Packing halls need proof that every carton leaving the line holds what was ordered. They need an in-motion checkweigher: a short conveyor that stands in the line and weighs each carton as it passes, with a controller beside it that shows under, good or over. The controller also switches the line's rejecter and sends each weight on by serial cable.

It works indoors on a concrete floor, at 5 to 35 °C, in dust and the odd splash. The site gives 460 V three-phase from a starter with emergency stop, and 120 V sockets. The neighbouring belts are 610 mm wide. Operators press keys while cartons run, and this must not upset a reading. Beside the belt the customer fits a small code reader by two M4 screws 60 mm apart; its aim must adjust.

The maker is a sheet-metal and welding shop with a machining bay and an electronics bench. There is money for one small mould and none for foundry patterns.

| Target | Limit |
|---|---|
| Volume | 200 a year |
| Works cost | USD 9,000 at most |
| Cartons | up to 80 kg and 600 mm long; at least 80 mm high, and 400 mm wide if over 50 kg |
| Rate, longest cartons | 40 a minute |
| Belt speed | 0.75 to 0.85 m/s |
| Weight error, moving | ±50 g |
| Gap in the line | 1,300 mm, no contact |
| Belt height | settable from 720 to 830 mm |
| Display and keys | 1,200 to 1,700 mm above the floor |
| Person stepping on the belt | 100 kg, calibration kept |
| Total mass | 320 kg at most |
| Enclosures | IP54 |
| Running nips | closed to a test finger |
| Change of belt or weighing sensor | with the conveyor in the line |

---

**What 50 g means**

50 g is 0.49 N, on a conveyor that drags an 80 kg carton along. With polyester on steel at a friction of 0.3, that drag is 0.3 × 785 = 235 N. If 1% of it leaks into the vertical, the reading is wrong by 240 g. So the first question is which forces may cross between the weighed and the fixed side.

Time comes next. At 0.78 m/s and 40 a minute, cartons follow each other every 1.17 m. With pulleys 1,136 mm apart, each is alone on the belt while it is wholly aboard. A 600 mm carton is wholly aboard for (568 + 557 − 600) / 780 = 0.67 s before it breaks the exit beam. I want at least 0.3 s of steady signal, so the conveyor fills the gap in the line.

**Where the weighed side ends**

| Choice | Alternative | Why it loses |
|---|---|---|
| Whole conveyor, with motor and gearbox, on the cells | Drive on the fixed base | Its belt would pull across the weighing gap with some 235 N |
| Loose rocker pins on the cells | Cells bolted to both frames | Two welded frames never match, and bolts would pull the cells sideways |
| Base ring of 102 × 40 × 6 channel, about 27 kg | 25 mm plate, 1,004 × 778 | 153 kg, half of the mass allowed |
| Controller on its own anchored post | Controller on the base | A 50 N push at 1.45 m shifts 112 N between feet 647 apart |
| Painted mild steel | Stainless throughout | Dearer, and paint stands the odd splash; the cost aim decides |

Only the motor cord, four sensor leads, one earth wire and the cable of the customer's code reader cross to the weighed side, each in a slack loop.

**Four pins and nothing else**

The weighed side is estimated at 168 kg, or 42 kg a cell on average and some 51 kg by the gearmotor. An 80 kg carton 400 wide, at one end and against the belt's edge, adds (370 + 105) / 740 × 80 = 51 kg to one cell. That makes 102 kg, so 50 kg cells fail and 113 kg cells fit, if the shims share the load as reckoned.

Each pin is 42 long with crowns of R 100, and stands between a blind hole in the cell and a cup under the weigh frame. Because the crowns exceed half its length, it rights itself: the side force is (200 − 42) / 42² = 9% of the weight per millimetre. Contact stress at a cell's rating is near 650 MPa, so pin and cup are stainless 420 at 52 HRC. An O-ring near each end keeps dirt out and damps the sway.

Eight bumper screws stop the sway at 1 mm. The lifting studs are 12 in holes of 20, so the bumpers touch first.

**A step on the belt**

I take a step as twice the person's weight. At the belt's corner one cell sees 0.93 × 200 + 42 = 228 kg, which is too much. A stop screw therefore stands 0.35 under each cell's free end. Cells sink 0.4 at their rating, so a stop closes at 42 + 0.35 / 0.4 × 113 = 141 kg on average, and at 150 kg by the gearmotor. That is 125 to 133% of the rating, under the cell's safe 150%.

**Sliding bed and drive**

The belt slides on a 5 mm steel plate, flush with both 101.6 mm pulleys, so cartons cross without a step. Rollers would drag less, but each would send its own knocks into the reading.

Drag torque is 235 × 0.0508 = 12 N·m, or 15 N·m with the 100 kg carton for which I size the drive. A 0.37 kW motor gives 2.06 × 10 × 40/34 × 0.85 = 20.6 N·m through a 10:1 worm and a 34:40 timing belt. Speed is 1,725 / 10 × 34/40 = 147 rpm, or 0.78 m/s. Two jack screws move the tail pulley over 28 mm to tension and track the belt.

**Fingers at the pulleys**

A plate behind each pulley closes the room from the returning belt up to the bed. Plastic cheeks fill the nips at the belt's edges, 2 to 2.5 mm from the pulley. They are 80 wide, so a belt that has run against one side rail is still lapped at its other edge by 4.

**Keys and wiring away from the scale**

The cabinet is a folded box, 406 square, whose raised collar presses 2 mm into a 6 mm foam ring on the door. The one mould goes to the keypad: a rubber mat with no hole at any key. One relay is for the rejecter and an RS-232 port for the weights; the software for these and for showing under, good or over isn't in the model yet. Motor terminals and the board that joins the cells share a second box on the fixed base, with a metal divider between them.

The code reader sits on a plate with two M4 clearance holes 60 apart, on a rod, held by set screws in a cross block, so it turns and slides.

**How the pieces are made**

| Pieces | Material | Process | What it asks of the shape |
|---|---|---|---|
| Base, weigh frame, post | S235 | saw, weld, powder | stock sections |
| Cell seats | S235 | mill after welding | spare thickness, one plane |
| Deck | S235 | laser, fold, weld | bolt holes drilled from the weigh frame's jig |
| Pulleys | S235, S355 shafts | weld, then turn on centres | centre holes, balance |
| Enclosures | DC01, 2 mm | laser, fold, weld | ears that close the corners |
| Corner guards, drive cover | DC01 | laser, fold or roll | 2 mm sheet |
| Stop button's standard | S235 | saw, fold, weld | two bends, clear of the weigh frame |
| Pins, cups | stainless 420 | turn or mill, harden | small root fillets |
| Sensor arms | stainless 304 | laser, fold | one bend |
| Nip cheeks | UHMW-PE | mill | solid block |
| Bezel | 6061-T6 | mill | open pocket |
| Keypad mat | EPDM | mould | keys on sloping webs |

At 200 a year nothing here repays a casting pattern.

**Bought, not made**

Cells, motor, worm gearbox, flange bearings, timing drive, belt, light sensors, power supplies, relays, stop buttons, latches and glands are catalogue parts. The motor has a NEMA 56C face, so any make fits. The cells are compensated from −10 to 40 °C, which covers the hall's 5 to 35.

**Putting it together**

1. Anchor the post while the floor behind it is free.
2. Level the base; fit stops, cells, pins and lifting studs.
3. Lower the weigh frame onto the pins; set nuts and bumpers.
4. Build the deck with pulleys and belt; bolt it down with twelve M8.
5. Clip the sensor leads before the gearmotor hides their screws.
6. Hang the gearmotor; tension the timing belt; close its guard.
7. Fit the sensors, then the box and cabinet with bench-built panels, and both stop buttons; hang the doors.
8. Wire the stop buttons in series into the starter's stop circuit, and try each on the empty belt.
9. Share the load with shims (not drawn), set the stop gaps, calibrate.

**Check against the brief**

| Target | Verdict |
|---|---|
| 200 a year | not shown: saws, laser, press brake and one mould suit it, but the hours a machine must be worked out |
| Cost | not costed; stock sections, paint and catalogue drives serve it; parts and hours must be priced against USD 9,000 |
| Cartons | met by estimate: about 102 kg on a 113 kg cell, but each must read under 62 kg empty once shimmed; the beam lies 55 above the belt |
| 40 a minute | met: 0.67 s of signal with 600 mm cartons, where 0.3 is wanted |
| Speed | met: 0.78 m/s, within 0.75 to 0.85 |
| ±50 g | to be tested at 40 a minute, with keys pressed |
| 1,300 gap | met: 1,251 long, 1,261 with the take-up fully out; the supply conduit runs on beside the line, 527 off its centre |
| Belt height | met: 709 to 843 for 720 to 830, with full thread in the legs |
| Display and keys | met: 1,390 to 1,502, within 1,200 to 1,700 |
| 100 kg step | to be tested; stops close at about 133% at most by calculation |
| Mass | met by estimate: 275 to 295 kg against 320; to be weighed |
| IP54 | to be tested |
| Nips | to be tested with the finger |
| Changes in the line | to be tested; the belt has a laced joint, and the studs let an end rise 19 where the pin stands 16 in its cup |

Trade-offs, some still open:
- The bed is bare steel under the belt, and the odd splash can rust it. This stays open: if a wetted trial raises the drag, the sliding face must be stainless.
- Its undercut far end sinks about 1 mm under 100 kg on a small foot, an estimate still to be tested. A step doubles that, so the plate's stress must be worked out before release; if it yields, the bed must be thicker.
- Four cells need patient shimming.
- A slack loop that someone ties back spoils the weight, so each loop needs a warning label, not in the model yet.
- The code reader rides on the weighed side, so its cable needs a slack loop too. The cable comes with the reader: the customer ties it to the bracket's stub and to a stick-on mount on the front base rail, some 370 apart, and leaves 500 of it between them. The mount is to be packed with the machine, but isn't in the parts list yet.

One hazard I do not accept: the line's own emergency stop may be out of reach for someone caught at this belt. The machine therefore has two latching stop buttons. One sits on an arm of the controller's post, 137 beside the cabinet and 1,353 above the floor, within reach of the keys. The other sits at the far side of the belt, 612 to 746 above the floor as the belt's height is set; its standard is welded to the fixed base and stands 30 off the weigh frame. Each button forces two contacts open. Both are wired into the starter's stop circuit on site, because the starter's place sets the length of their cable; the model does not have that cable. No carton runs before each button has stopped the belt.

design.py (build123d, millimetres) builds the pieces and their assembly, and ends with product, the parts list, where each made piece names the folder of its shop programs. Its other words: bodies: what moves as one, the first standing still; joins: how the copies of a body hold; joints: a tree, each at 0 in the pose drawn; stops: copies that meet at the end of a range; loops: pins that close a linkage; couples: gears, screws, belts and cables; cables: drawn only; order: each copy with the way it comes from, and how far; show: about six seconds of the product at work; stands: false if it is held, hung or bolted down; mounted: what a wall, door or bench holds; along: threaded on before the wire is fixed; carries: the load of its use; yearly: how many are made in a year; spec: the ratings, loads, sizes and flows of such a product; drives: what moves each axis; tools: tool points with their payload; harnesses: wires and cables with their ends, holds and runs, cut to length. Part 1 of 6:

FILE: design.py
"""In-motion case checkweigher with a 24 in belt, and its controller on a post. Cartons run toward +x."""
import math
from functools import cache

from build123d import *


# ---- Base
CHANNEL_H, CHANNEL_W, CHANNEL_T = 102, 40, 6  # 4 in channel with parallel flanges
BASE_L, BASE_W, BASE_Z = 1004, 778, 290
BASE_MID, BASE_TOP = BASE_Z + CHANNEL_H / 2, BASE_Z + CHANNEL_H
WEB_X, WEB_Y = BASE_L / 2 - CHANNEL_W, BASE_W / 2 - CHANNEL_W
UPRIGHT_H = 100
SEAT_Z = BASE_TOP + UPRIGHT_H
ANGLE, ANGLE_T = 50.8, 6.35
LEG, LEG_T, LEG_R = 50.8, 4.8, 7  # wall
LEG_X, LEG_Y = WEB_X - LEG / 2, WEB_Y - LEG / 2
PLUG_Z, PLUG_T = 92, 16
LEG_L = SEAT_Z - ANGLE_T - PLUG_Z - PLUG_T
PAD_D, PAD_H, STEM_D, STEM_PITCH, STEM_TOP = 100, 20, 16, 2, 195
JAM_NUT_H, FOOT_IN = 8, 48
FOOT_OUT = STEM_TOP - PLUG_Z + JAM_NUT_H + 2 * STEM_PITCH
STANDARD, STANDARD_W, STANDARD_L, STANDARD_THREAD = 30, 16, 280, 12  # carry the junction box
BOX_BOND_X, POST_BOND_X = 145, -372
SIGNAL_CLIP_X, PAIR_CLIP_X = (110, -10, -130, -250), (-310, -190, -70, 290, 150)  # clips inside the front rail, for the yellow cable and for the two cell cables of each end
MAINS_CLIP_X = -100  # the web stands between them and the mains cord
BASE_CLIP_X = sorted([*SIGNAL_CLIP_X, *PAIR_CLIP_X, MAINS_CLIP_X])
CROSS_CLIP_Y, CELL_CLIP_DROP = (195, 65, -65, -195), 26  # the motor's cord crosses on the cross rail, the cell cables 130 above it under the tie angles
CORD_HOLE_X, CORD_HOLE = 398, 16  # the motor's cord passes both base rails in grommets

# ---- Load cells and weigh frame
FRAME_L, FRAME_Y, FRAME_Z = 1206, 370, 591
TUBE_W, TUBE_H, TUBE_T, TUBE_R, CAP_T = 38.1, 63.5, 6.35, 8, 6  # wall
FRAME_TOP, FRAME_MID, FRAME_FACE = FRAME_Z + TUBE_H, FRAME_Z + TUBE_H / 2, FRAME_Y + TUBE_W / 2
NUT_STRIP, MOUNT_STRIP_L = (16, 8), 120  # give the bolts of deck and reducer their thread
CROSS_X, CROSS_Z = WEB_X + ANGLE_T, FRAME_Z + 5  # the returning belt passes under 5 above the angles
SEAT_X, SEAT_L, SEAT_W, SEAT_T = 400, 160, 40, 12
SPACER_L, SPACER_T = 57, 15
CELL_L, CELL_W, CELL_HOLES, CELL_BOLT_HOLE, CELL_LOAD = 130, 31.8, (15.8, 41.2), 13, 117.4  # beam cell of the usual pattern
LOAD_HOLE, LOAD_HOLE_DEEP, CELL_WIRE_D, SHEATH_END = 16, 15.8, 5, 8  # its blind hole for a rocker pin, and its cable
CELL_COVER, CELL_COVER_X = (38, 19, 2), 80  # the welded covers of its gauges
PIN_X, PIN_D = 542, LOAD_HOLE - 0.4
PIN_CROWN, PIN_COLLAR, PIN_WAIST = 100, 4, 14.6  # crowns of more than half its length make the rocker pin stand up by itself
RING_BORE, RING_CORD, RING_GROOVE, RING_FROM_END = 11, 3, 4, 12.5  # an O-ring in the mouth of each socket keeps dirt and water out and damps the sway
CELL_X, CELL_Z = PIN_X - CELL_LOAD, SEAT_Z + SEAT_T + SPACER_T
CUP_T, CUP_D, CUP_BOSS, CUP_H, CUP_FLOOR, CUP_PITCH, CUP_HOLE, ROOT_FILLET = 6, 32, 28, 30, 14, 60, 8, 1
PIN_H = FRAME_Z - CUP_FLOOR - CELL_Z - CELL_W + LOAD_HOLE_DEEP
PIN_RINGS = [s * (PIN_H / 2 - RING_FROM_END) for s in (-1, 1)]
STOP_GAP, STUD_GAP, STUD_HOLE, STUD_CLEAR = 0.35, 2, 13, 20  # set with the empty conveyor resting on the cells, which sink 0.4 from no load to their rated load
STUD_FROM_HEEL, STUD_Y, STUD_L, STUD_BELOW = 28, 240, 165, 21  # these studs lift the cups off their pins with the retaining nuts still on
BUMPER_X, BUMPER_Y, BUMPER_Z, BUMPER_T = CROSS_X - ANGLE, 295, 521, 9.5  # heel and wall of the angle that carries the bumper screws
BUMPER_AT, BUMPER_END, BUMPER_L, BUMPER_GAP = 30, 13, 25, 1  # the weighed side sways by this gap, and then the base takes the knock
BUMPER_POST, BUMPER_POST_H = 25, 50
BYPASS_Y = 60  # the earth wire that bridges the cells
GUARD_T, GUARD_L, GUARD_OUT, GUARD_IN = 2, 183, 26, 24
GUARD_LOW, GUARD_STEP, GUARD_HIGH, GUARD_END = -102, -55, -20, 21  # from the underside of the weigh frame
GUARD_TAB_X, GUARD_TAB_W, GUARD_TAB_IN, GUARD_SCREW_Z = -151, 44, 12, 12
CLIP_Z, CLIP_REACH, CLIP_WALL, CORD_D = 623.5, 7.5, 1.2, 9
LOOM_D = 10  # the cabinet door's loom in its wrap
FRONT_CLIPS, REAR_CLIPS = (-400, -135, -22, 487, 320, 45), (-400, -270, -135, 0, 130, 320)
BEAM_CLIP_Y = [350 - 132 * k for k in range(6)]  # the receivers' leads cross along the drive beam
SADDLES, SADDLE_Z = (454, 518), 630
SADDLE_BRIDGE, SADDLE_H, TIE_MOUNT, TIE_SLOT = 7.3, 5, (19, 5), (4, 1.5)  # side and height of a self-adhesive mount, and the slot for a tie
LEAD_D, SIGNAL_D, BOND_D, POST_BOND_D, BOX_CORD_D, SERIAL_D = 3.5, 6, 7, 4.5, 8, 4.5
LEAD_MARKER, LEAD_MARKERS = (5.5, 40, 3), [(-165, 200), (-165, 290)]  # across, long and slit; on the front and the rear leads
KEEPER_L, KEEPER_SLIT, KEEPER_PITCH = 12, 4, 10  # a twin clip keeps the coil of the box's cord clear of door and scanner
SEAL_TAG, SEAL_TAG_AT = (8, 1, 118), (-261, -661, 998)
EYE_PLUG, EYE_SOCKET, SIGNAL_PLUG = (9.5, 36, 8, 6), (10, 20, 8, 7), (14.5, 42, 12, 9)  # M8 and M12 connectors, IEC 61076-2: diameter and length of body and of thread
SPLITTER, SPLITTER_PITCH = (16, 35, 22), 18

# ---- Deck
BELT_W, BELT_T = 609.6, 2
PULLEY_X, AXIS_Z, PULLEY_D, PULLEY_L = 568, 704, 101.6, 660.4
SHELL_T, CROWN, CROWN_L = 6.3, 0.5, 130
DISC_D, DISC_T, DISC_SUNK, DISC_PLAY, DISC_CHAMFER, VENT_D, VENT_AT = 91, 12, 13, 0.1, 0.4, 4, 30
SHAFT_D, SHAFT_HOLE, SHAFT_END, KEYED_D = 25, 30, 397, 24
JOURNAL = SHAFT_D - 0.03
AXLE_D, AXLE_END, KEY_W, KEY_DEEP = 30, 336, 8, 4  # the shaft between its journals, and its keyway
CENTRE_DEEP = 3.5  # 60 degree centre holes, on which the welded pulley is turned and balanced
BED_W, BED_T, BED_TAIL, BED_HEAD = 711.2, 5, -520, 545
BED_NOSE, BED_BEVEL = 4, (9, 4)  # a round entry; the far end is undercut to reach into the drive pulley's nip
BED_Z = AXIS_Z + PULLEY_D / 2 - BED_T  # its top is flush with both pulleys, so that a carton crosses without a step
SIDE_Y, SIDE_T, SIDE_TAIL, SIDE_HEAD, SIDE_FLANGE = BED_W / 2, 6, -546, 540, 30
STIFFENER, STIFFENER_T, STIFFENER_X, STIFFENER_PITCH = 38.1, 4.8, 460, 210  # the first stands at the nip guard and carries the bed's far end
STIFFENERS = [STIFFENER_X - k * STIFFENER_PITCH for k in range(5)]
DECK_BOLT_X, DECK_BOLT_PITCH, DECK_BOLT_Y, DECK_HOLE = 440, 157.5, 372, 9  # deck and weigh frame are drilled from one jig plate after welding
DECK_BOLTS = [DECK_BOLT_X - k * DECK_BOLT_PITCH for k in range(6)]
PLUG_WELD, PLUG_WELDS = 14, [x + DECK_BOLT_PITCH / 2 for x in DECK_BOLTS[1:]]  # hold each nut strip up against drill and tap; filled and dressed flush
BEARING_D, BEARING_BASE, BEARING_H, BEARING_BOSS = 70, 11, 24, 12
BEARING_HOLES = [(-46, 20.6), (-46, -20.6), (-74.6, 0)]  # three-bolt flange bracket, size 205
COVER_D, COVER_H, COVER_SEAT = 60, 23, 55
COVER_BARB, COVER_BARB_H = 0.4, 1.5
NIPPLE_Z, NIPPLE_THREAD, GREASE_WAY = 14, 8, 2.5
INSERT_H, INSERT_SCREW, INSERT_SCREWS = 36, 31.5, (-60, 60)
NUT_PLATE_D, NUT_PLATE_T, NUT_PLATE_RIM = 86, 12, 15
NIP_GAP, NIP_BAR, NIP_END, NIP_PITCH, NIP_THREAD = 2, (92.5, 5), 5, 36, 10  # the guards keep this gap to pulley and belt
CHEEK_W, CHEEK_LAND, CHEEK_PITCH, CHEEK_SCREW, CHEEK_HOLE, CHEEK_PILOT = 80, 1, 60, (4.8, 25), 5.5, (3.6, 23)  # each still laps a belt that has run against the far side rail
NIP_X, NIP_Y, NIP_LOW = NUT_PLATE_RIM - BEARING_HOLES[2][0], SIDE_Y - SIDE_T - NUT_PLATE_T / 2, NIP_GAP - PULLEY_D / 2
CHEEK_Y = NIP_Y - NIP_GAP - (NUT_PLATE_T + CHEEK_W) / 2
TAKE_UP_T, TAKE_UP_L, TAKE_UP_H, TAKE_UP_LUG = 5, 104, 68, 32
TAKE_OUT, TAKE_IN, TAKE_UP_SLOT = 10, 18, 10.4
JACK_OUT, JACK_L, JACK_PITCH = 17, 60, 1.5
JACK_BLOCK_X, JACK_BLOCK = -428, (16, 24, 30)
JACK_NUT_X, JACK_TIP_X = JACK_BLOCK_X + JACK_BLOCK[0] / 2, TAKE_UP_L - PULLEY_X
SPARE_HOLES = [(361, 738), (361, 706)]
DATA_PLATE, DATA_PLATES, LABEL_T = (109, 26), [(203, 724), (203, 691)], 0.8

# ---- Drive: sizes of motor, reducer and timing drive
DRIVE_Y, WORM_CENTRES, WORM_RATIO = 320, 33.8, 10
MOUNT_L, MOUNT_W, MOUNT_T, MOUNT_BOLTS, MOUNT_SLOT, MOUNT_SINK = 120, 132, 8, (70, 104), 12, 18.3
MOUNT_FLANGE_X, MOUNT_FLANGE_H, MOUNT_BEND, TENSION_Z, TENSION_PITCH = 82, 46, 12, 33, 90  # two bolts draw this flange toward the beam: they tension the timing belt and square the reducer
CASE_L, CASE_W, CASE_LOW, CASE_TOP, CASE_HOLES = 102, 72, 44, 73.8, (82.5, 51)
OUTPUT_D, OUTPUT_Z = 19, FRAME_Z - CHANNEL_W - MOUNT_T - CASE_TOP
BEAM_L = 768
C_FACE, C_FLANGE_T = 100, 12
C_PILOT, C_CIRCLE, C_BOLT, C_SHAFT, C_SHAFT_L, C_KEY = 114.3, 149.2, 9.525, 15.875, 52, 4.76  # NEMA 56C face
MOTOR_D, MOTOR_L, MOTOR_RPM, MOTOR_NM = 146, 245, 1725, 2.06
MOTOR_BOX, MOTOR_BOX_AT, MOTOR_BOX_FLOOR, MOTOR_BOX_H, MOTOR_BOX_WALL = (100, 90), -110, 76, 38, 3  # the motor's conduit box
MOTOR_LID_T, MOTOR_LID_SCREWS, MOTOR_HUB = 2, [(-42, -37), (42, 37)], (0, -53, 19)
MOTOR_STUDS, MOTOR_STUD_SEAT, MOTOR_STUD_L = {"U": (-20, 22), "V": (0, 22), "W": (20, 22), "PE": (34, 6)}, 8, 8
TOOTH_PITCH, BIG_TEETH, SMALL_TEETH, BELT_TEETH = 8, 40, 34, 140
TOOTH = [(0.96, 3.17), (1.77, 2.61), (2.37, 1.56), (2.9, 0)]  # half a round tooth of the 8M belt
TOOTH_LAND, TIMING_BACK, TIMING_W = 0.69, 1.55, 20
WHEEL_Y, WHEEL_W = 405, 28
BUSH_D, BUSH_L, BUSH_CIRCLE, BUSH_TAPER = 57.15, 25.4, 54, 4  # taper bush 1610
TIMING_SPAN, TIMING_STEP = TOOTH_PITCH * (2 * BELT_TEETH - BIG_TEETH - SMALL_TEETH) / 4, TOOTH_PITCH * (BIG_TEETH - SMALL_TEETH) / math.tau
TIMING_CENTRES = (TIMING_SPAN + math.sqrt(TIMING_SPAN ** 2 - 2 * TIMING_STEP ** 2)) / 2
DRIVE_SLOPE = math.asin((AXIS_Z - OUTPUT_Z) / TIMING_CENTRES)
OUTPUT_X = PULLEY_X - TIMING_CENTRES * math.cos(DRIVE_SLOPE)
KEY_L, KEY_Y = 22, WHEEL_Y + WHEEL_W / 2
HOOD_Y, HOOD_T, HOOD_BACK_T, HOOD_R, HOOD_DEEP, HOOD_SCREWS = 396, 2, 5, 62, 47, (412, 492)
HOOD_POST, HOOD_POSTS, HOOD_POST_THREAD, HOOD_SPACER = 19, [(75, 0), (340, 0)], 17, (25, 6.6)
SLEEVE_T, BEARING_SLEEVE, OUTPUT_SLEEVE = 2, (60, 10), (45, 32)  # diameter and length; a socket passes the output sleeve to the rear mount bolts

ARM_X, ARM_Z, ARM_TILT, ARM_T = 385, 770, 17, 4  # thickness
ARM_L, ARM_WEB_L, ARM_WEB, ARM_FLANGE, ARM_TAB, ARM_R = 193, 160, 16, 22, (50, 53), 6
ARM_PIVOT, ARM_PITCH, ARM_SLOT = Vector(9, -34), 33, 6
ARM_SCREWS = [tuple(ARM_PIVOT + Vector(x, 0).rotate(Axis.Z, -ARM_TILT))[:2] for x in (0, ARM_PITCH)]
EYE, EYE_AT, EYE_PITCH = (28, 12, 22), 177, 18
SCANNER_X, SCANNER_Z, SCANNER_TILT, SCANNER_ROLL = 29, 708, 30, 35
SCANNER_FOOT, SCANNER_FOOT_DROP, SCANNER_SCREWS = (54, 58, 6), 9, [(-17, -26), (17, -26)]
ROD_D, ROD_PLAY, STUB_L, STUB_T, ROD_L, ROD_DROP = 16, 0.06, 102, 2, 188, 22
STUB_PLUG_HEAD, STUB_PLUG_DEEP, STUB_PLUG_SKIN = (15.5, 1.5), 11, 1.2  # passes the block's bore
BLOCK_W, BLOCK_H, BLOCK_T, BLOCK_OVER, BLOCK_OUT = 38, 60, 34, 18, 73
SCANNER_PLATE, SCANNER_PLATE_AT, SCANNER_PITCH, ROD_FLAT = (72, 96, 3), 152, 20, 6
ROD_FLAT_X = SCANNER_PLATE_AT - SCANNER_PLATE[0] / 2 - 1

# ---- Enclosures
SHEET, SEAM_GAP, SEAM_RELIEF = 2, 0.1, 0.8  # 14 gauge; all seams and reliefs are welded shut
COLLAR_IN, COLLAR_H = 18, 14
DOOR_DEEP, DOOR_HEEL, DOOR_FACE, DOOR_SWING, DOOR_SHIFT = 17, 14.5, 20, 130, 13
HINGE_IN, SOCKET_L, KNUCKLE, KNUCKLE_D = 7, 40, 30, 9
HINGE_PIN_D, HINGE_PIN_L, HINGE_PIN_HOLE, HINGE_BORE, HINGE_PLAY, HINGE_FOOT, SOCKET_R = 5, 60, 5.5, 5.5, 0.5, 11, 3  # the leaves are drilled in line after welding
SOCKET_AT, KNUCKLE_AT = SHEET + SOCKET_L / 2, SHEET + SOCKET_L + HINGE_PLAY + KNUCKLE / 2  # from the door's upper and lower edge
GASKET_IN, GASKET_W, GASKET_T = 14, 11, 6
DOOR_BAR, SOCKET_END = (180, 5, 12), GASKET_IN - 0.5
BOSS_H, PANEL_T, PANEL_IN, PANEL_SCREW_IN = 12, 2, 25, 37
PANEL_FACE = SHEET + BOSS_H + PANEL_T
LATCH_GRIP, CAM_T, LATCH_HOLE, LATCH_FLATS = DOOR_FACE + SHEET, 2.5, 22.4, 20.2  # the usual cut-out of a quarter-turn latch
BOX, BOX_DEEP, BOX_X, BOX_Z, BOX_LATCH = 310, 152, 281, 477, 52
BOX_Y = -BASE_W / 2 - STANDARD
BOX_BOLT_X, BOX_BOLT_UP = 100, (-120, 70)
HOME_GLAND, CELL_GLANDS = (94, 100), [(up, 100) for up in (-66, 42, -34, 68)]
LEAD_GLANDS = [(42 - 26 * k, 60) for k in range(4)]  # the rear row stands below the sweep of the scanner plate
SMALL_GLANDS = [HOME_GLAND, *CELL_GLANDS, *LEAD_GLANDS]
GLANDS = {12: (15, 22), 20: (25, 32), 25: (32, 34)}  # across flats and height
FLOOR_GLAND = (-141, 30)
LEFT_GLANDS, RIGHT_GLAND, RIGHT_BLANK = [(-108, 80), (12, 100)], (-38, 101), (-8, 40)
CONDUIT_AT, CONDUIT_D, ELBOW_DROP, ELBOW_REACH = (76, 108), 21, 17, 50
CONDUIT_RUN, CONDUIT_R, CONDUIT_DIP, CONDUIT_TAIL, CONDUIT_GRIP = 61, 100, 47, 205, 15
BOX_EARTHS, BOX_DOOR_EARTH, LUG_T = {"box mains": (120, 57), "eye supply": (85, 30)}, (-110, -112), 0.8
LEFT_EARTHS = {"box strap": (112, 128, 90), "box bond": (-48, 130, -90), "cell screens": (95, 32, 90)}  # height and depth of each stud, and the turn of its lug
RIGHT_EARTHS = {"power rail": (-95, 68, 90)}
HANK_AT, HANK_LEAN, HANK_TIES, HANK_W = (-102, -14, 124), 12, 104, 21.5  # the spare length of the cell cables, each a layer of its own
HANK_EYES, HANK_BEND = (6, 104.5, 124.5), 27.5  # the middles of the eyes: aside, below and above; a bend of five diameters inside
SUMMING, SUMMING_AT, BOARD_T = (95, 135), (-72, 30), 1.6
SUMMING_HOLES = [(x, y) for x in (-42, 42) for y in (-62, 62)]
CELL_PORTS, HOME_PORT = [(19.5 * (k - 1.5), 54) for k in range(4)], (10, -30)  # screw terminals, their mouths toward +y
SCREEN_PORT = (-38, -44)  # leads the screens of the cells to the box
DIVIDER_X, DIVIDER_DEEP, DIVIDER_FOOT, DIVIDER_SCREWS = -12, 130, 22, [(13, 83), (13, 22)]
DIVIDER_HOLE_AT, DIVIDER_HOLE, DIVIDER_BORE, GROMMET_LIP = (18, 74), 12, 8, 2  # a grommet for the 24 V wires
PANEL_SPARES, DOCUMENTS, DOCUMENTS_Y = [(35, 47), (112, 47), (112, -68)], (140, 150, 0.6), -20
SIGNAL_RAIL, SUPPLY_RAIL, POWER_RAIL = (-77, -86, 84), (19, -69, 45), (67, 7, 226)  # middle and length
TERMINAL_W, END_STOP_W, SIGNAL_TERMINALS, POWER_TERMINALS, POWER_ROW = 6.2, 6, 10, 5, -37
SUPPLY_W, BREAKER_W, RAIL_H, ENTRY_DEEP = 32, 17.8, 7.5, 8
DEVICES = {  # width, height, depth, height of the nose, depth of the shoulders; each wire entry's end, x and z
    "terminal": ((TERMINAL_W, 47.7, 42, 33.4, 31.5), {"a": (-1, 0, 25), "b": (1, 0, 25)}),
    "stop": ((END_STOP_W, 45, 28, 30, 20), {}),
    "breaker": ((BREAKER_W, 85, 68, 45, 44), {"line": (-1, 0, 32), "load": (1, 0, 32)}),
    "supply": ((SUPPLY_W, 125, 120, 121, 92), {"L": (-1, -8, 58), "N": (-1, 0, 58), "PE": (-1, 8, 58), "+": (1, 5, 58), "-": (1, -5, 58)}),
    "relay": ((TERMINAL_W, 90, 76, 60, 50), {"A1": (1, 0, 38), "A2": (1, 0, 22), "11": (-1, 0, 22), "14": (-1, 0, 38)}),
}
ROUND_PLUG, MOULDED_PLUG = (38, 35, 40, 56), (32, 28, 34, 50)  # across, high, length of the body and over all
PLUG_CHAMBER = (22, 6, 32)  # the round plug's room for the cores: across, behind its face, and long
MOTOR_TERMINAL, MOTOR_TERMINAL_ENTRY, MARKER_STRIP = (60, 38), (3.5, 25, 12), (9, 1.2)  # long and deep; each entry's diameter, place and depth; wide and thick
JUMPER_PIN, JUMPER_DEEP = 2.5, 14

# ---- Post and controller
POST_X, POST_Y, POST, POST_T, POST_R, POST_L = -206, -460, 76.2, 4.8, 8, 1510  # wall and upper end
FLOOR_PLATE, FLOOR_PLATE_T, ANCHOR_PITCH, ANCHOR_HOLE = 305, 10, 254, 14
GUSSET, GUSSET_SNIPE, GUSSET_TOE = (50, 90, 6), 6, 5
POST_CLIP_H, POST_CLIP_LEAN = 505, 30  # a clip keeps the weight signal's cable before the sweep of the scanner plate
BAR = (360, 50, 8)  # carries the cabinet
STOP_ARM, STOP_BUTTON_X = (414, 70, BAR[2]), 340  # holds a stop button beside the cabinet, where the keys' operator sees it
STOP_BOX, STOP_FLOOR, STOP_WELL, STOP_SCREWS, STOP_HOLE = (72, 72, 52), 4, 9, [(-25, 25), (25, -25)], (22, 14)  # screwed down through two wells outside its seal
STOP_ARM_X = STOP_BUTTON_X + (STOP_BOX[0] - STOP_ARM[0]) / 2
STOP_STANDARD, STOP_STANDARD_X, STOP_FOOT, STOP_OUT = (70, 6, 406), -215, 130, 30  # carries the far side's button, and is joggled clear of the weigh frame
CABINET, CABINET_Z, CABINET_LATCH = 406, 1353, 39
CABINET_DEEP, CABINET_BOLTS = 254, (280, 260)
CABINET_Y = POST_Y - POST / 2 - BAR[2]
SIGNAL_GLAND, MAINS_GLAND = (-145, 200), (0, 200)
SEAL_D, SEAL_HOLES = 16, [(SIGNAL_D, (2.2, -3.6)), (SIGNAL_D, (2.2, 3.6)), (POST_BOND_D, (-4, 0))]  # the signal gland has a hole for each cable
SPARE_ENTRIES = [(80, 100), (140, 100)]  # for the line's rejecter and data cables
CABINET_EARTH, EARTH_PITCH, ROOF_EARTH, CABINET_DOOR_EARTH, SCREEN_EARTH = (-115, 120), 35, (-105, 215), (-152, 85), (-122, 12)
FLOOR_EARTHS = {"cabinet bond": -90, "cabinet mains": 180, "terminal supply": 180}  # a row of studs, each with the turn of its lug
CABINET_RAIL, CABINET_TERMINALS, CABINET_ROW = (0, 40, 300), 12, 60
BREAKER_AT, SUPPLY_AT, RELAYS_AT = -110, -65, -18
DUCT, DUCT_T, DUCT_SLOTS, DUCT_PITCH, LOW_DUCT, HIGH_DUCT = (300, 25, 40), 1.5, (8, 20, 14), 240, -85, 145
LOOM_BRACKET, LOOM_SCREW_H, WALL_BRACKET, DOOR_BRACKET = (26, 24, 36), 26, (-15, 145), (-76, -30)  # foot, width and height; they hold the loops on both sides of the hinge
LOOM_LEAN, HOME_LOOP, LOOM_LOOP = 20, 340, 385  # the loops lean away from the collar, and hang one inside the other
RATING_PLATE, RATING_PLATE_Y = (128, 78), -47
BEZEL, BEZEL_T, BEZEL_Y = (268, 164), 12, 96
BEZEL_LAND, REBATE, BEZEL_SEAL, BEZEL_STUD_H = (256, 152), 2, 3, 15  # the land bears on the door, and the foam round it is squeezed by a third
KEY_SEAL_T, KEY_RISE, KEY_SLOPE = 0.8, 1.5, 45  # the closed mat of the keypad, whose keys sink on their sloping webs
SWITCH, SWITCH_BUTTON = (12, 12, 3.5), (6.8, 12)  # the buttons stand 0.2 under the keys
BEZEL_R, BEZEL_CHAMFER, FASCIA, FASCIA_T, FASCIA_R = 5, 1.5, (257, 153), 0.5, 3.2
RECESS, RECESS_R, RECESS_DEEP = (FASCIA[0] + 0.6, FASCIA[1] + 0.6), FASCIA_R + 0.3, FASCIA_T + KEY_SEAL_T
POCKET_R, ISLAND_D, BOARD_THREAD, BEZEL_THREAD = 6, 9, 7, 7.5
POCKET, POCKET_DEEP, CUT_OUT, BEZEL_SCREWS = (232, 132), 8, (236, 136), (248, 100)
SCREEN, SCREEN_AT = (96, 52), (-41, 19)
WINDOW, WINDOW_T = (SCREEN[0] + 8, SCREEN[1] + 8), 1.5  # lies in a rebate under the mat
WINDOW_SEAT = (WINDOW[0] + 0.6, WINDOW[1] + 0.6)
KEY_D, KEY_HOLE, KEY_CLEAR = 13, 13.5, 0.8
ARROWS_AT, ARROW_PITCH, ARROW_W, ARROW_BLEND = (34, -37), 15, 15, 4
ARROW_KEYS = [(ARROWS_AT[0] + ARROW_PITCH * i, ARROWS_AT[1] + ARROW_PITCH * j) for i, j in ((0, 0), (1, 0), (-1, 0), (0, 1), (0, -1))]
ROUND_KEYS = [*[(-78 + 17.3 * k, -22) for k in range(5)], *[(35, 1 + 18.5 * k) for k in range(3)], *[(63 + 18.5 * i, 47 - 18.7 * j) for j in range(4) for i in range(3)]]
KEYS = ROUND_KEYS + ARROW_KEYS
BOARD_POSTS = [*[(x, y) for x in (-105, 49) for y in (-55, 55)], (-28, -55)]  # the fifth backs the row of screw terminals
KEY_BOARD_SCREWS = [(49, 10), (-43, -36), (82, -26), (105, -55)]
MAIN_BOARD, MAIN_BOARD_X, POST_H = (166, 122), -28, 15
REAR_COVER_DEEP, REAR_COVER_T, VENT_SLOT, VENT_GRID = 30, 1, (40, 4), (16, 48, 10, 2)
COVER_NOTCH = (150, 24)  # a screwdriver reaches the row of terminals with the cover on
MAIN_PORT_Y, MAIN_PORTS = 54, {"cells": -54, "earth": -32, "eyes": -16, "relays": 14, "serial": 34, "power": 58}
STACK_AT, STACK_WAYS, STACK_PITCH, STACK_PIN, SOCKET_H = (-28, 55), 10, 2.54, 0.64, 8.5  # the two-row connector between the boards

# ---- Stay of the cabinet door: a link turns on the floor, and its slider runs in a rail on the door to the end of the slot
STAY_SWING, STAY_L, STAY_W, STAY_T, STAY_AT = 120, 220, 30, 3, (-75, 226)
STAY_HAT, STAY_HAT_W, STAY_HAT_FOOT = (40, 26), 48, 18
STAY_RAIL, STAY_RAIL_X, STAY_SLOT_IN, STAY_GAP = (34, 25), (-125, 175), 21, 2
SHOULDER_D, SHOULDER_L, SHOULDER_HEAD, SHOULDER_NECK, SHOULDER_TAIL = 8, 10, (13, 5.5), (4.6, 2.6), 11  # ISO 7379 shoulder screw, M6
STAY_HOLE, STAY_KEYHOLE = SHOULDER_D + 0.4, SHOULDER_HEAD[0] + 1
STAY_WASHER, WAVE_WASHER = (9, 16, 2), (8.4, 15, 0.8)  # they leave the wave washer 1.8 of its free height of 3

# ---- Standard parts: across flats and head height; head diameter and height; bore, outside and thickness
HEX = {4: (7, 2.8), 6: (10, 4), 8: (13, 5.3), C_BOLT: (14.3, 6), 10: (16, 6.4), 12: (18, 7.5), 16: (24, 10)}
PAN = {3: (5.6, 2.4), 4: (8, 3.1), 4.8: (9.1, 4)}
FLANGE, CLINCH, STANDOFF = {6: (14.2, 1.1), 12: (26, 1.8)}, {3: (4.2, 6.3, 1.5), 4: (5.4, 7.9, 2)}, {3: (5.5, 6), 4: (7, 8)}  # across and thick; hole, body and height; flats and stud
BUTTON = {6: (10.5, 3.3), 8: (14, 4.4)}
COARSE = {3: 0.5, 4: 0.7, 6: 1, 8: 1.25, C_BOLT: 1.588, 10: 1.5, 12: 1.75, 16: 2}
TAP_DRILL = {3: 2.5, 4: 3.3, 6: 5, 8: 6.8, 10: 8.5, 16: 14}
PILOT_PITCHES, DRILL_POINT = 2, 140  # a blind hole is drilled so much deeper than its thread
UNDERCUT = 1.5  # pitches without thread under a standoff's hexagon
WASHER, SPRING_WASHER = {4: (4.3, 9, 0.8), 6: (6.4, 12, 1.6), 8: (8.4, 16, 1.6)}, (6.4, 12, 0.5)
CLEARANCE, WIDE_CLEARANCE, BOARD_HOLE = {3: 3.4, 4: 4.5, 6: 6.6, 8: 9, 10: 10.5}, {6: 7}, 3.2
CORNER_R = 3  # on sheet corners that stand free
ENTRY_HOLE = {d: d + 0.2 for d in (12, 20, 25)}  # for metric glands, EN 62444

UP = (Align.CENTER, Align.CENTER, Align.MIN)
X, Y, Z = Vector(1, 0, 0), Vector(0, 1, 0), Vector(0, 0, 1)
CUT = Mode.SUBTRACT


# ======== Features that many pieces share
def grid(wide, high):
    return [(x * wide / 2, y * high / 2) for x in (-1, 1) for y in (-1, 1)]


def block(x, y, z, mode=Mode.ADD):
    """A box between two values on each axis."""
    with Locations((sum(x) / 2, sum(y) / 2, sum(z) / 2)):
        Box(abs(x[1] - x[0]), abs(y[1] - y[0]), abs(z[1] - z[0]), mode=mode)


def boss(d, length, points=((0, 0, 0),), way=Z, mode=Mode.ADD):
    with Locations(*[Plane(p, z_dir=way).location for p in points]):
        Cylinder(d / 2, length, align=UP, mode=mode)


def drill(d, depth, points=((0, 0, 0),), way=Z):
    boss(d, depth, points, way, CUT)


def blind(d, depth, points, way=Z):
    """A hole that ends in the drill's point."""
    drill(d, depth, points, way)
    with Locations(*[Plane(Vector(*p) + way * depth, z_dir=way).location for p in points]):
        Cone(d / 2, 0, d / 2 / math.tan(math.radians(DRILL_POINT / 2)), align=UP, mode=CUT)


def blind_thread(d, depth, points, way=Z):
    drill(d, depth, points, way)
    blind(TAP_DRILL[d], depth + PILOT_PITCHES * COARSE[d], points, way)


def turned(points, mode=Mode.ADD):
    """A profile of (radius, height) revolved about z."""
    with BuildSketch(Plane.XZ) as profile:
        Polygon(*points, align=None)
    revolve(profile.sketch, Axis.Z, mode=mode)


def hexagon(flats, low, high, plane=Plane.XY, mode=Mode.ADD):
    with BuildSketch(plane.offset(low)) as outline:
        RegularPolygon(flats / 2, 6, major_radius=False)
    extrude(outline.sketch, high - low, mode=mode)


def slab(size, radius, low, high, at=(0, 0), mode=Mode.ADD):
    """A rectangle with round corners between two heights."""
    with BuildSketch(Plane.XY.offset(low)) as outline:
        with Locations(at):
            RectangleRounded(size[0], size[1], radius)
    extrude(outline.sketch, high - low, mode=mode)


def keyseat(shaft_d, width, depth, length, at):
    """A round-ended seat on the +x side of a shaft along z."""
    with BuildSketch(Plane.YZ.offset(shaft_d / 2 - depth)) as seat:
        with Locations((0, at)):
            SlotOverall(length, width, rotation=90)
    extrude(seat.sketch, depth, mode=CUT)


def folded(points, t, plane, radius=None):
    """The section of a folded sheet: points run along one face, the metal lies to their left, inside radii are t unless given."""
    radius = radius or t
    face = [Vector(*p) for p in points]
    ways = [(b - a).normalized() for a, b in zip(face, face[1:])]
    lefts = [Vector(-w.Y, w.X) for w in ways]
    back = [p + (a + b) * (t / (1 + a.dot(b))) for p, a, b in zip(face, [lefts[0], *lefts], [*lefts, lefts[-1]])]
    with BuildSketch(plane) as section:
        Polygon(*face, *back[::-1], align=None)
        for k in range(1, len(face) - 1):
            outer, inner = (face[k], back[k]) if ways[k - 1].cross(ways[k]).Z > 0 else (back[k], face[k])
            fillet(section.vertices().sort_by_distance(inner)[0], radius)
            fillet(section.vertices().sort_by_distance(outer)[0], radius + t)
    return section.sketch


def channel(length):
    """Along z about the origin, the back on y = 0 and the flanges toward +y."""
    with BuildSketch() as section:
        Rectangle(CHANNEL_H, CHANNEL_W, align=(Align.CENTER, Align.MIN))
        with Locations((0, CHANNEL_T)):
            Rectangle(CHANNEL_H - 2 * CHANNEL_T, CHANNEL_W, align=(Align.CENTER, Align.MIN), mode=CUT)
    extrude(section.sketch, length / 2, both=True)


def angle(size, t, length):
    """Along z about the origin, the heel on the axis."""
    with BuildSketch() as section:
        Polygon((0, 0), (size, 0), (size, t), (t, t), (t, size), (0, size), align=None)
    extrude(section.sketch, length / 2, both=True)


def tube(wide, high, t, radius, length, plane=Plane.XY):
    with BuildSketch(plane) as section:
        RectangleRounded(wide, high, radius)
        RectangleRounded(wide - 2 * t, high - 2 * t, radius - t, mode=CUT)
    extrude(section.sketch, length)


# ======== Base
def make_base_rail():
    with BuildPart() as rail:
        channel(BASE_L)
        drill(4, CHANNEL_T, [(0, 0, x) for x in BASE_CLIP_X], Y)  # M4
        drill(CORD_HOLE, CHANNEL_T, [(0, 0, CORD_HOLE_X)], Y)
    return rail.part


def make_cross_rail():
    with BuildPart() as rail:
        channel(2 * WEB_Y)
        drill(4, CHANNEL_T, [(0, 0, y) for y in CROSS_CLIP_Y], Y)  # M4
    return rail.part


def make_upright():
    with BuildPart() as upright:
        channel(UPRIGHT_H)
    return upright.part


def make_leg():
    with BuildPart() as leg:
        tube(LEG, LEG, LEG_T, LEG_R, LEG_L)
    return leg.part


def make_leg_plug():
    with BuildPart() as plug:
        slab((LEG, LEG), LEG_R, 0, PLUG_T)
        drill(STEM_D, PLUG_T)  # M16 for the foot
    return plug.part


def make_tie_angle():
    with BuildPart() as tie:
        angle(ANGLE, ANGLE_T, 2 * WEB_Y)
        drill(STUD_HOLE, ANGLE_T, [(STUD_FROM_HEEL, 0, s * STUD_Y) for s in (-1, 1)], Y)
        drill(4, ANGLE_T, [(0, CELL_CLIP_DROP, y) for y in CROSS_CLIP_Y], X)  # M4
    return tie.part


def make_cell_seat():
    with BuildPart() as seat:
        slab((SEAT_L, SEAT_W), 2, 0, SEAT_T, (SEAT_L / 2, 0))
        drill(CELL_BOLT_HOLE, SEAT_T, [(CELL_X - SEAT_X + x, 0) for x in CELL_HOLES])  # the cell's bolts come from below, in the open upright
        drill(8, SEAT_T, [(PIN_X - SEAT_X, 0)])  # M8 for the overload stop
    return seat.part


def make_box_standard():
    with BuildPart() as standard:
        Box(STANDARD_W, STANDARD, STANDARD_L, align=UP)
        blind_thread(6, STANDARD_THREAD, [(0, -STANDARD / 2, BOX_Z - BASE_Z + up) for up in BOX_BOLT_UP], Y)  # M6
    return standard.part


@cache
def make_foot_pad():
    with BuildPart() as pad:
        turned([(0, 0), (PAD_D / 2, 0), (PAD_D / 2, 6), (PAD_D / 2 - 3, 9), (18, 16), (15, PAD_H), (0, PAD_H)])
        turned([(0, 8), (9.1, 8), (9.1, 16.1), (6.1, 16.1), (6.1, PAD_H), (0, PAD_H)], CUT)  # swivel socket
        drill(11, PAD_H, [(24, -24, 0)])  # lag hole
        drill(20, PAD_H, [(24, -24, 8)])
    return pad.part


@cache
def make_foot_stem():
    with BuildPart() as stem:
        turned([(0, 8), (9, 8), (9, 16), (6, 16), (6, 24), (STEM_D / 2, 24), (STEM_D / 2, STEM_TOP - 1), (STEM_D / 2 - 1, STEM_TOP), (0, STEM_TOP)])
        hexagon(22, 24, 36)
    return stem.part


# ======== Load cells
def make_cell_spacer():
    with BuildPart() as spacer:
        block((0, SPACER_L), (-CELL_W / 2, CELL_W / 2), (0, SPACER_T))
        drill(CELL_BOLT_HOLE, SPACER_T, [(x, 0) for x in CELL_HOLES])
    return spacer.part


@cache
def make_load_cell():
    half = CELL_W / 2
    with BuildPart() as cell:
        block((0, CELL_L), (-half, half), (0, CELL_W))
        drill(CELL_BOLT_HOLE, CELL_W, [(x, 0) for x in CELL_HOLES])
        drill(LOAD_HOLE, LOAD_HOLE_DEEP, [(CELL_LOAD, 0, CELL_W)], -Z)
        chamfer(cell.edges(Select.LAST).filter_by(GeomType.CIRCLE).sort_by(Axis.Z)[-1], 1)
        drill(CELL_WIRE_D, SHEATH_END, [(0, 0, half)], X)
        with BuildSketch(*[Plane((CELL_COVER_X, s * half, half), X, Y * -s) for s in (-1, 1)]):
            SlotOverall(*CELL_COVER[:2])
        extrude(amount=CELL_COVER[2], mode=CUT)
    return cell.part


@cache
def make_load_pin():  # rocks on its two crowns between cell and cup, so that the cell takes no side load
    r, end = PIN_D / 2, PIN_H / 2
    rim = end - PIN_CROWN + math.sqrt(PIN_CROWN ** 2 - (r - 1) ** 2)
    with BuildPart() as pin:
        with BuildSketch(Plane.XZ):
            with BuildLine():
                RadiusArc((0, -end), (r - 1, -rim), -PIN_CROWN)
                Polyline((r - 1, -rim), (r, 1 - rim), (r, rim - 1), (r - 1, rim))
                RadiusArc((r - 1, rim), (0, end), -PIN_CROWN)
                Line((0, end), (0, -end))
            make_face()
            with Locations((PIN_WAIST / 2 + r, 0)):
                RectangleRounded(PIN_D, PIN_H - 2 * PIN_COLLAR, ROOT_FILLET, mode=CUT)  # the waist clears the mouths of both sockets
            with Locations(*[(RING_BORE / 2 + r, z) for z in PIN_RINGS]):
                RectangleRounded(PIN_D, RING_GROOVE, ROOT_FILLET, mode=CUT)
        revolve(axis=Axis.Z)
    return pin.part


@cache
def make_pin_ring():
    with BuildPart() as ring:
        Torus((RING_BORE + RING_CORD) / 2, RING_CORD / 2)
    return ring.part


@cache
def make_load_cup():
    with BuildPart() as cup:
        with BuildSketch():
            SlotCenterToCenter(CUP_PITCH, CUP_D)
        extrude(amount=CUP_T)
        boss(CUP_BOSS, CUP_H)
        drill(LOAD_HOLE, CUP_H, [(0, 0, CUP_FLOOR)])  # socket of the rocker pin
        chamfer(cup.edges().group_by(Axis.Z)[-1], 1)
        fillet(cup.edges().filter_by(lambda edge: edge.is_closed).sort_by(Axis.Z)[:2], ROOT_FILLET)
        drill(CUP_HOLE, CUP_T, [(s * CUP_PITCH / 2, 0) for s in (-1, 1)])  # wide, so that each pin is set plumb
    return cup.part


@cache
def make_bumper_post():
    with BuildPart() as post:
        Box(BUMPER_POST, BUMPER_POST, BUMPER_POST_H, align=UP)
    return post.part


BUMPER_DROP = CROSS_Z - BUMPER_Z + BUMPER_END


@cache
def make_bumper_bracket():
    """Hangs from the weigh angle round a bumper post, with a screw along the belt and one across it."""
    with BuildPart() as bracket:
        angle(ANGLE, BUMPER_T, BUMPER_DROP)
        for leg, way in ((X, Y), (Y, X)):
            drill(8, BUMPER_T, [leg * BUMPER_AT + Z * (BUMPER_END - BUMPER_DROP / 2)], way)  # M8
    return bracket.part


# ======== Weigh frame
def weigh_tube(side, small_holes, large_holes=()):
    """Along x about the origin, standing on z = 0; side is the way of its outer face."""
    length = FRAME_L - 2 * CAP_T
    tube(TUBE_W, TUBE_H, TUBE_T, TUBE_R, length, Plane((-length / 2, 0, TUBE_H / 2), Y, X))
    for d, places in ((DECK_HOLE, DECK_BOLTS), (PLUG_WELD, PLUG_WELDS)):
        drill(d, TUBE_T, [(x, side * (DECK_BOLT_Y - FRAME_Y), TUBE_H) for x in places], -Z)
    drill(6, TUBE_T, [(s * PIN_X + k * CUP_PITCH / 2, 0) for s in (-1, 1) for k in (-1, 1)])  # M6
    drill(6, TUBE_T, [(s * (FRAME_L / 2 + GUARD_TAB_X), 0) for s in (-1, 1)])  # M6
    for d, holes in ((4, small_holes), (6, large_holes)):  # M4 and M6
        if holes:
            drill(d, TUBE_T, [(x, side * TUBE_W / 2, z - FRAME_Z) for x, z in holes], Y * -side)


def make_front_weigh_tube():
    with BuildPart() as rail:
        weigh_tube(-1, [(x, CLIP_Z) for x in FRONT_CLIPS] + [(x, SADDLE_Z) for x in SADDLES])
    return rail.part


def make_rear_weigh_tube():
    with BuildPart() as rail:
        weigh_tube(1, [(x, CLIP_Z) for x in REAR_CLIPS], [(x, FRAME_MID) for x in HOOD_SCREWS])
    return rail.part


def nut_strip(length, places):
    """Along x about the origin, standing on z = 0."""
    Box(length, *NUT_STRIP, align=UP)
    drill(8, NUT_STRIP[1], [(x, 0) for x in places])  # M8


def make_deck_nut_strip():  # welded into its tube before the caps go on, and tapped afterwards
    with BuildPart() as strip:
        nut_strip(FRAME_L - 4 * CAP_T, DECK_BOLTS)
    return strip.part


def make_mount_nut_strip():
    with BuildPart() as strip:
        nut_strip(MOUNT_STRIP_L, [s * MOUNT_BOLTS[1] / 2 for s in (-1, 1)])
    return strip.part


def make_tube_cap():
    with BuildPart() as cap:
        slab((TUBE_W, TUBE_H), TUBE_R, 0, CAP_T)
        drill(6, CAP_T, [(0, GUARD_SCREW_Z - TUBE_H / 2)])  # M6
    return cap.part


def make_weigh_angle():
    with BuildPart() as cross:
        angle(ANGLE, ANGLE_T, 2 * FRAME_Y - TUBE_W)
        drill(STUD_CLEAR, ANGLE_T, [(STUD_FROM_HEEL, 0, s * STUD_Y) for s in (-1, 1)], Y)  # clear of the lifting studs
    return cross.part


def make_drive_beam():
    with BuildPart() as beam:
        channel(BEAM_L)
        drill(CLEARANCE[8], CHANNEL_T, [(x, 0, -DRIVE_Y - y) for x, y in grid(*MOUNT_BOLTS)], Y)
        drill(6, CHANNEL_T, [(CHANNEL_H / 2, TENSION_Z - MOUNT_T, s * TENSION_PITCH / 2 - DRIVE_Y) for s in (-1, 1)], -X)  # M6 for the tension bolts
        drill(4, CHANNEL_T, [(-CHANNEL_H / 2, CHANNEL_W / 2, -y) for y in BEAM_CLIP_Y], X)  # M4
    return beam.part

@cache
def make_right_corner_guard():
    with BuildPart() as guard:
        extrude(folded([(-GUARD_L, -GUARD_OUT), (GUARD_T, -GUARD_OUT), (GUARD_T, GUARD_IN)], GUARD_T, Plane.XY.offset(GUARD_LOW)), GUARD_HIGH - GUARD_LOW)
        block((0, GUARD_T), (2 * GUARD_T - GUARD_OUT, GUARD_IN), (GUARD_HIGH, GUARD_END))
        block((-GUARD_L, GUARD_TAB_X - GUARD_TAB_W / 2), (-GUARD_OUT, 0), (GUARD_STEP, GUARD_HIGH), CUT)  # opens the way to the bumper screw
        across = guard.edges().filter_by(Axis.X)
        fillet({*guard.edges().filter_by(Axis.Y).group_by(Axis.X)[0], *across.group_by(Axis.Y)[-1], *across.group_by(Axis.Z)[-1]}, CORNER_R)
        extrude(folded([(GUARD_TAB_IN, 0), (-GUARD_OUT, 0), (-GUARD_OUT, GUARD_HIGH)], GUARD_T, Plane.YZ.offset(GUARD_TAB_X)), GUARD_TAB_W / 2, both=True)
        drill(WIDE_CLEARANCE[6], GUARD_T, [(GUARD_TAB_X, 0, 0)], -Z)
        drill(WIDE_CLEARANCE[6], GUARD_T, [(0, 0, GUARD_SCREW_Z)], X)
    return guard.part


def make_left_corner_guard():
    with BuildPart() as guard:
        mirror(make_right_corner_guard(), Plane.YZ)
    return guard.part


# ======== Deck
def side_rail(tapped=(), plain=()):
    """The outer face on y = 0, the flange on z = 0 toward -y."""
    extrude(folded([(-SIDE_FLANGE, 0), (SIDE_T, 0), (SIDE_T, BED_Z - FRAME_TOP)], SIDE_T, Plane.YZ.offset(SIDE_TAIL)), SIDE_HEAD - SIDE_TAIL)
    drill(DECK_HOLE, SIDE_T, [(x, SIDE_Y - DECK_BOLT_Y) for x in DECK_BOLTS])
    arm = [Vector(ARM_X, ARM_Z) + Vector(*p).rotate(Axis.Z, ARM_TILT) for p in ARM_SCREWS]
    with BuildSketch(Plane((0, 0, -FRAME_TOP), X, -Y)) as holes:
        with Locations(*[(PULLEY_X + x, AXIS_Z + z) for x, z in BEARING_HOLES], *plain):
            Circle(CLEARANCE[10] / 2)
        with Locations(*[(-PULLEY_X - x + (TAKE_IN - TAKE_OUT) / 2, AXIS_Z + z) for x, z in BEARING_HOLES]):
            SlotOverall(TAKE_IN + TAKE_OUT + 10, TAKE_UP_SLOT)
        with Locations((-PULLEY_X, AXIS_Z)):
            SlotCenterToCenter(2 * TAKE_IN, SHAFT_D + 4)  # room for the tail shaft
        with Locations(*[(s * p.X, p.Y) for s in (-1, 1) for p in arm], *tapped):
            Circle(3)  # M6
    extrude(holes.sketch, -SIDE_T, mode=CUT)


def make_front_side_rail():
    with BuildPart() as rail:
        side_rail([(SCANNER_X + x, SCANNER_Z + z) for x, z in SCANNER_SCREWS], SPARE_HOLES)
    return rail.part


def make_rear_side_rail():
    with BuildPart() as rail:
        side_rail()
        mirror(about=Plane.XZ, mode=Mode.REPLACE)
    return rail.part


def make_bed():
    end, (long, high) = (BED_HEAD - BED_TAIL) / 2, BED_BEVEL
    with BuildPart() as bed:
        with BuildSketch(Plane.XZ) as section:
            Polygon((-end, 0), (end - long, 0), (end, high), (end, BED_T), (-end, BED_T), align=None)
            fillet(section.vertices().sort_by_distance((-end, BED_T))[0], BED_NOSE)
        extrude(amount=BED_W / 2, both=True)
    return bed.part


def make_bed_stiffener():
    with BuildPart() as stiffener:
        angle(STIFFENER, STIFFENER_T, BED_W - 2 * SIDE_T)
    return stiffener.part


def make_jack_block():
    with BuildPart() as lug:
        Box(*JACK_BLOCK, align=UP)
        drill(10, JACK_BLOCK[0], [(-JACK_BLOCK[0] / 2, 0, JACK_OUT)], X)  # M10
    return lug.part


def make_pulley_shell():
    r, bore, end, seat = PULLEY_D / 2, PULLEY_D / 2 - SHELL_T, PULLEY_L / 2, PULLEY_L / 2 - DISC_SUNK - DISC_T
    half = [(r, end - CROWN_L), (r - CROWN, end), (DISC_D / 2, end), (DISC_D / 2, seat), (bore, seat)]
    with BuildPart() as shell:
        turned(half + [(x, -z) for x, z in half[::-1]])
    return shell.part


def make_pulley_disc():
    with BuildPart() as disc:
        boss(DISC_D - DISC_PLAY, DISC_T)
        drill(AXLE_D + DISC_PLAY, DISC_T)
        chamfer(disc.edges().filter_by(GeomType.CIRCLE), DISC_CHAMFER)  # leaves a land for the shoulder in the shell
        drill(VENT_D, DISC_T, [(VENT_AT, 0)])  # vents the shell while it is welded
    return disc.part


def shaft_end(end, tip_d, *step):
    """From the shoulder over the journal, which slips into a 205 insert, to the centre hole."""
    return [(AXLE_D / 2, AXLE_END), (JOURNAL / 2, AXLE_END + (AXLE_D - JOURNAL) / 2), *step, (tip_d / 2, end - 1), (tip_d / 2 - 1, end),
            (CENTRE_DEEP * math.tan(math.radians(30)), end), (0, end - CENTRE_DEEP)]


PLAIN_END, KEYED_END = shaft_end(SHAFT_END, JOURNAL), shaft_end(WHEEL_Y + WHEEL_W, KEYED_D, (JOURNAL / 2, WHEEL_Y - 1), (KEYED_D / 2, WHEEL_Y))


def pulley_shaft(rear_end):
    turned([(r, -z) for r, z in PLAIN_END[::-1]] + rear_end)


def make_drive_shaft():
    with BuildPart() as shaft:
        pulley_shaft(KEYED_END)
        keyseat(KEYED_D, KEY_W, KEY_DEEP, 2 * KEY_L, KEY_Y + KEY_L / 2)  # open to the end, for a DIN 6885 key 8 x 7
    return shaft.part


def make_tail_shaft():
    with BuildPart() as shaft:
        pulley_shaft(PLAIN_END)
    return shaft.part


@cache
def make_nut_plate():  # takes a bearing's bolts behind the side rail, and keeps fingers out of the pulley's end
    (_, wide), _, (far, _) = BEARING_HOLES
    with BuildPart() as plate:
        boss(NUT_PLATE_D, NUT_PLATE_T)
        slab((NUT_PLATE_RIM - far, 2 * (wide + NUT_PLATE_RIM)), 10, 0, NUT_PLATE_T, ((far - NUT_PLATE_RIM) / 2, 0))
        drill(SHAFT_HOLE, NUT_PLATE_T)
        drill(10, NUT_PLATE_T, BEARING_HOLES)  # M10
        blind_thread(6, NIP_THREAD, [(-NIP_X, s * NIP_PITCH / 2, NUT_PLATE_T / 2) for s in (-1, 1)], X)  # M6 for the nip guard
    return plate.part


@cache
def make_nip_guard():  # shuts the room behind a pulley, from the returning belt up to the bed
    """Lies on z = 0 with x across the belt; y = 0 is level with the pulley's axis."""
    high, t = NIP_BAR
    with BuildPart() as guard:
        with BuildSketch():
            with Locations((0, NIP_LOW + high / 2)):
                RectangleRounded(2 * (NIP_Y + NIP_END), high, CORNER_R)
            with GridLocations(2 * (NIP_Y + NIP_END), NIP_PITCH, 2, 2):
                SlotCenterToCenter(2 * (NIP_END + 1), CLEARANCE[6], mode=CUT)  # open, for the width of the welded deck
            with GridLocations(2 * CHEEK_Y, CHEEK_PITCH, 2, 2):
                Circle(CHEEK_HOLE / 2, mode=CUT)
        extrude(amount=t)
    return guard.part


@cache
def make_nip_cheek():  # fills the nips at the belt's edge and round the pulley's bare end
    """About the pulley's axis z, with x toward the nip guard and y up."""
    r, low, high = PULLEY_D / 2 + NIP_GAP, NIP_LOW, NIP_LOW + NIP_BAR[0]
    lower, upper = [(math.sqrt(r ** 2 - y ** 2), y) for y in (low + CHEEK_LAND, high - CHEEK_LAND)]
    with BuildPart() as cheek:
        with BuildSketch():
            with BuildLine():
                Polyline(lower, (lower[0], low), (NIP_X, low), (NIP_X, high), (upper[0], high), upper)
                ThreePointArc(upper, (r, 0), lower)
            make_face()
        extrude(amount=CHEEK_W / 2, both=True)
        blind(*CHEEK_PILOT, [(NIP_X, s * CHEEK_PITCH / 2, 0) for s in (-1, 1)], -X)
    return cheek.part


@cache
def make_take_up_plate():
    with BuildPart() as plate:
        extrude(folded([(-TAKE_UP_L, TAKE_UP_LUG), (-TAKE_UP_L, 0), (0, 0)], TAKE_UP_T, Plane.XZ), TAKE_UP_H / 2, both=True)
        boss(TAKE_UP_H, TAKE_UP_T)
        drill(SHAFT_HOLE, TAKE_UP_T)
        drill(CLEARANCE[10], TAKE_UP_T, BEARING_HOLES)
    return plate.part


def cover_seat(high):
    """The spigot of a bearing's housing, with the groove that takes the bead of its cap."""
    r = COVER_SEAT / 2
    return [(r - COVER_BARB, 0), (r - COVER_BARB, COVER_BARB_H), (r, COVER_BARB_H), (r, high - 1.5), (r - 2 * COVER_BARB, high), (0, high)]
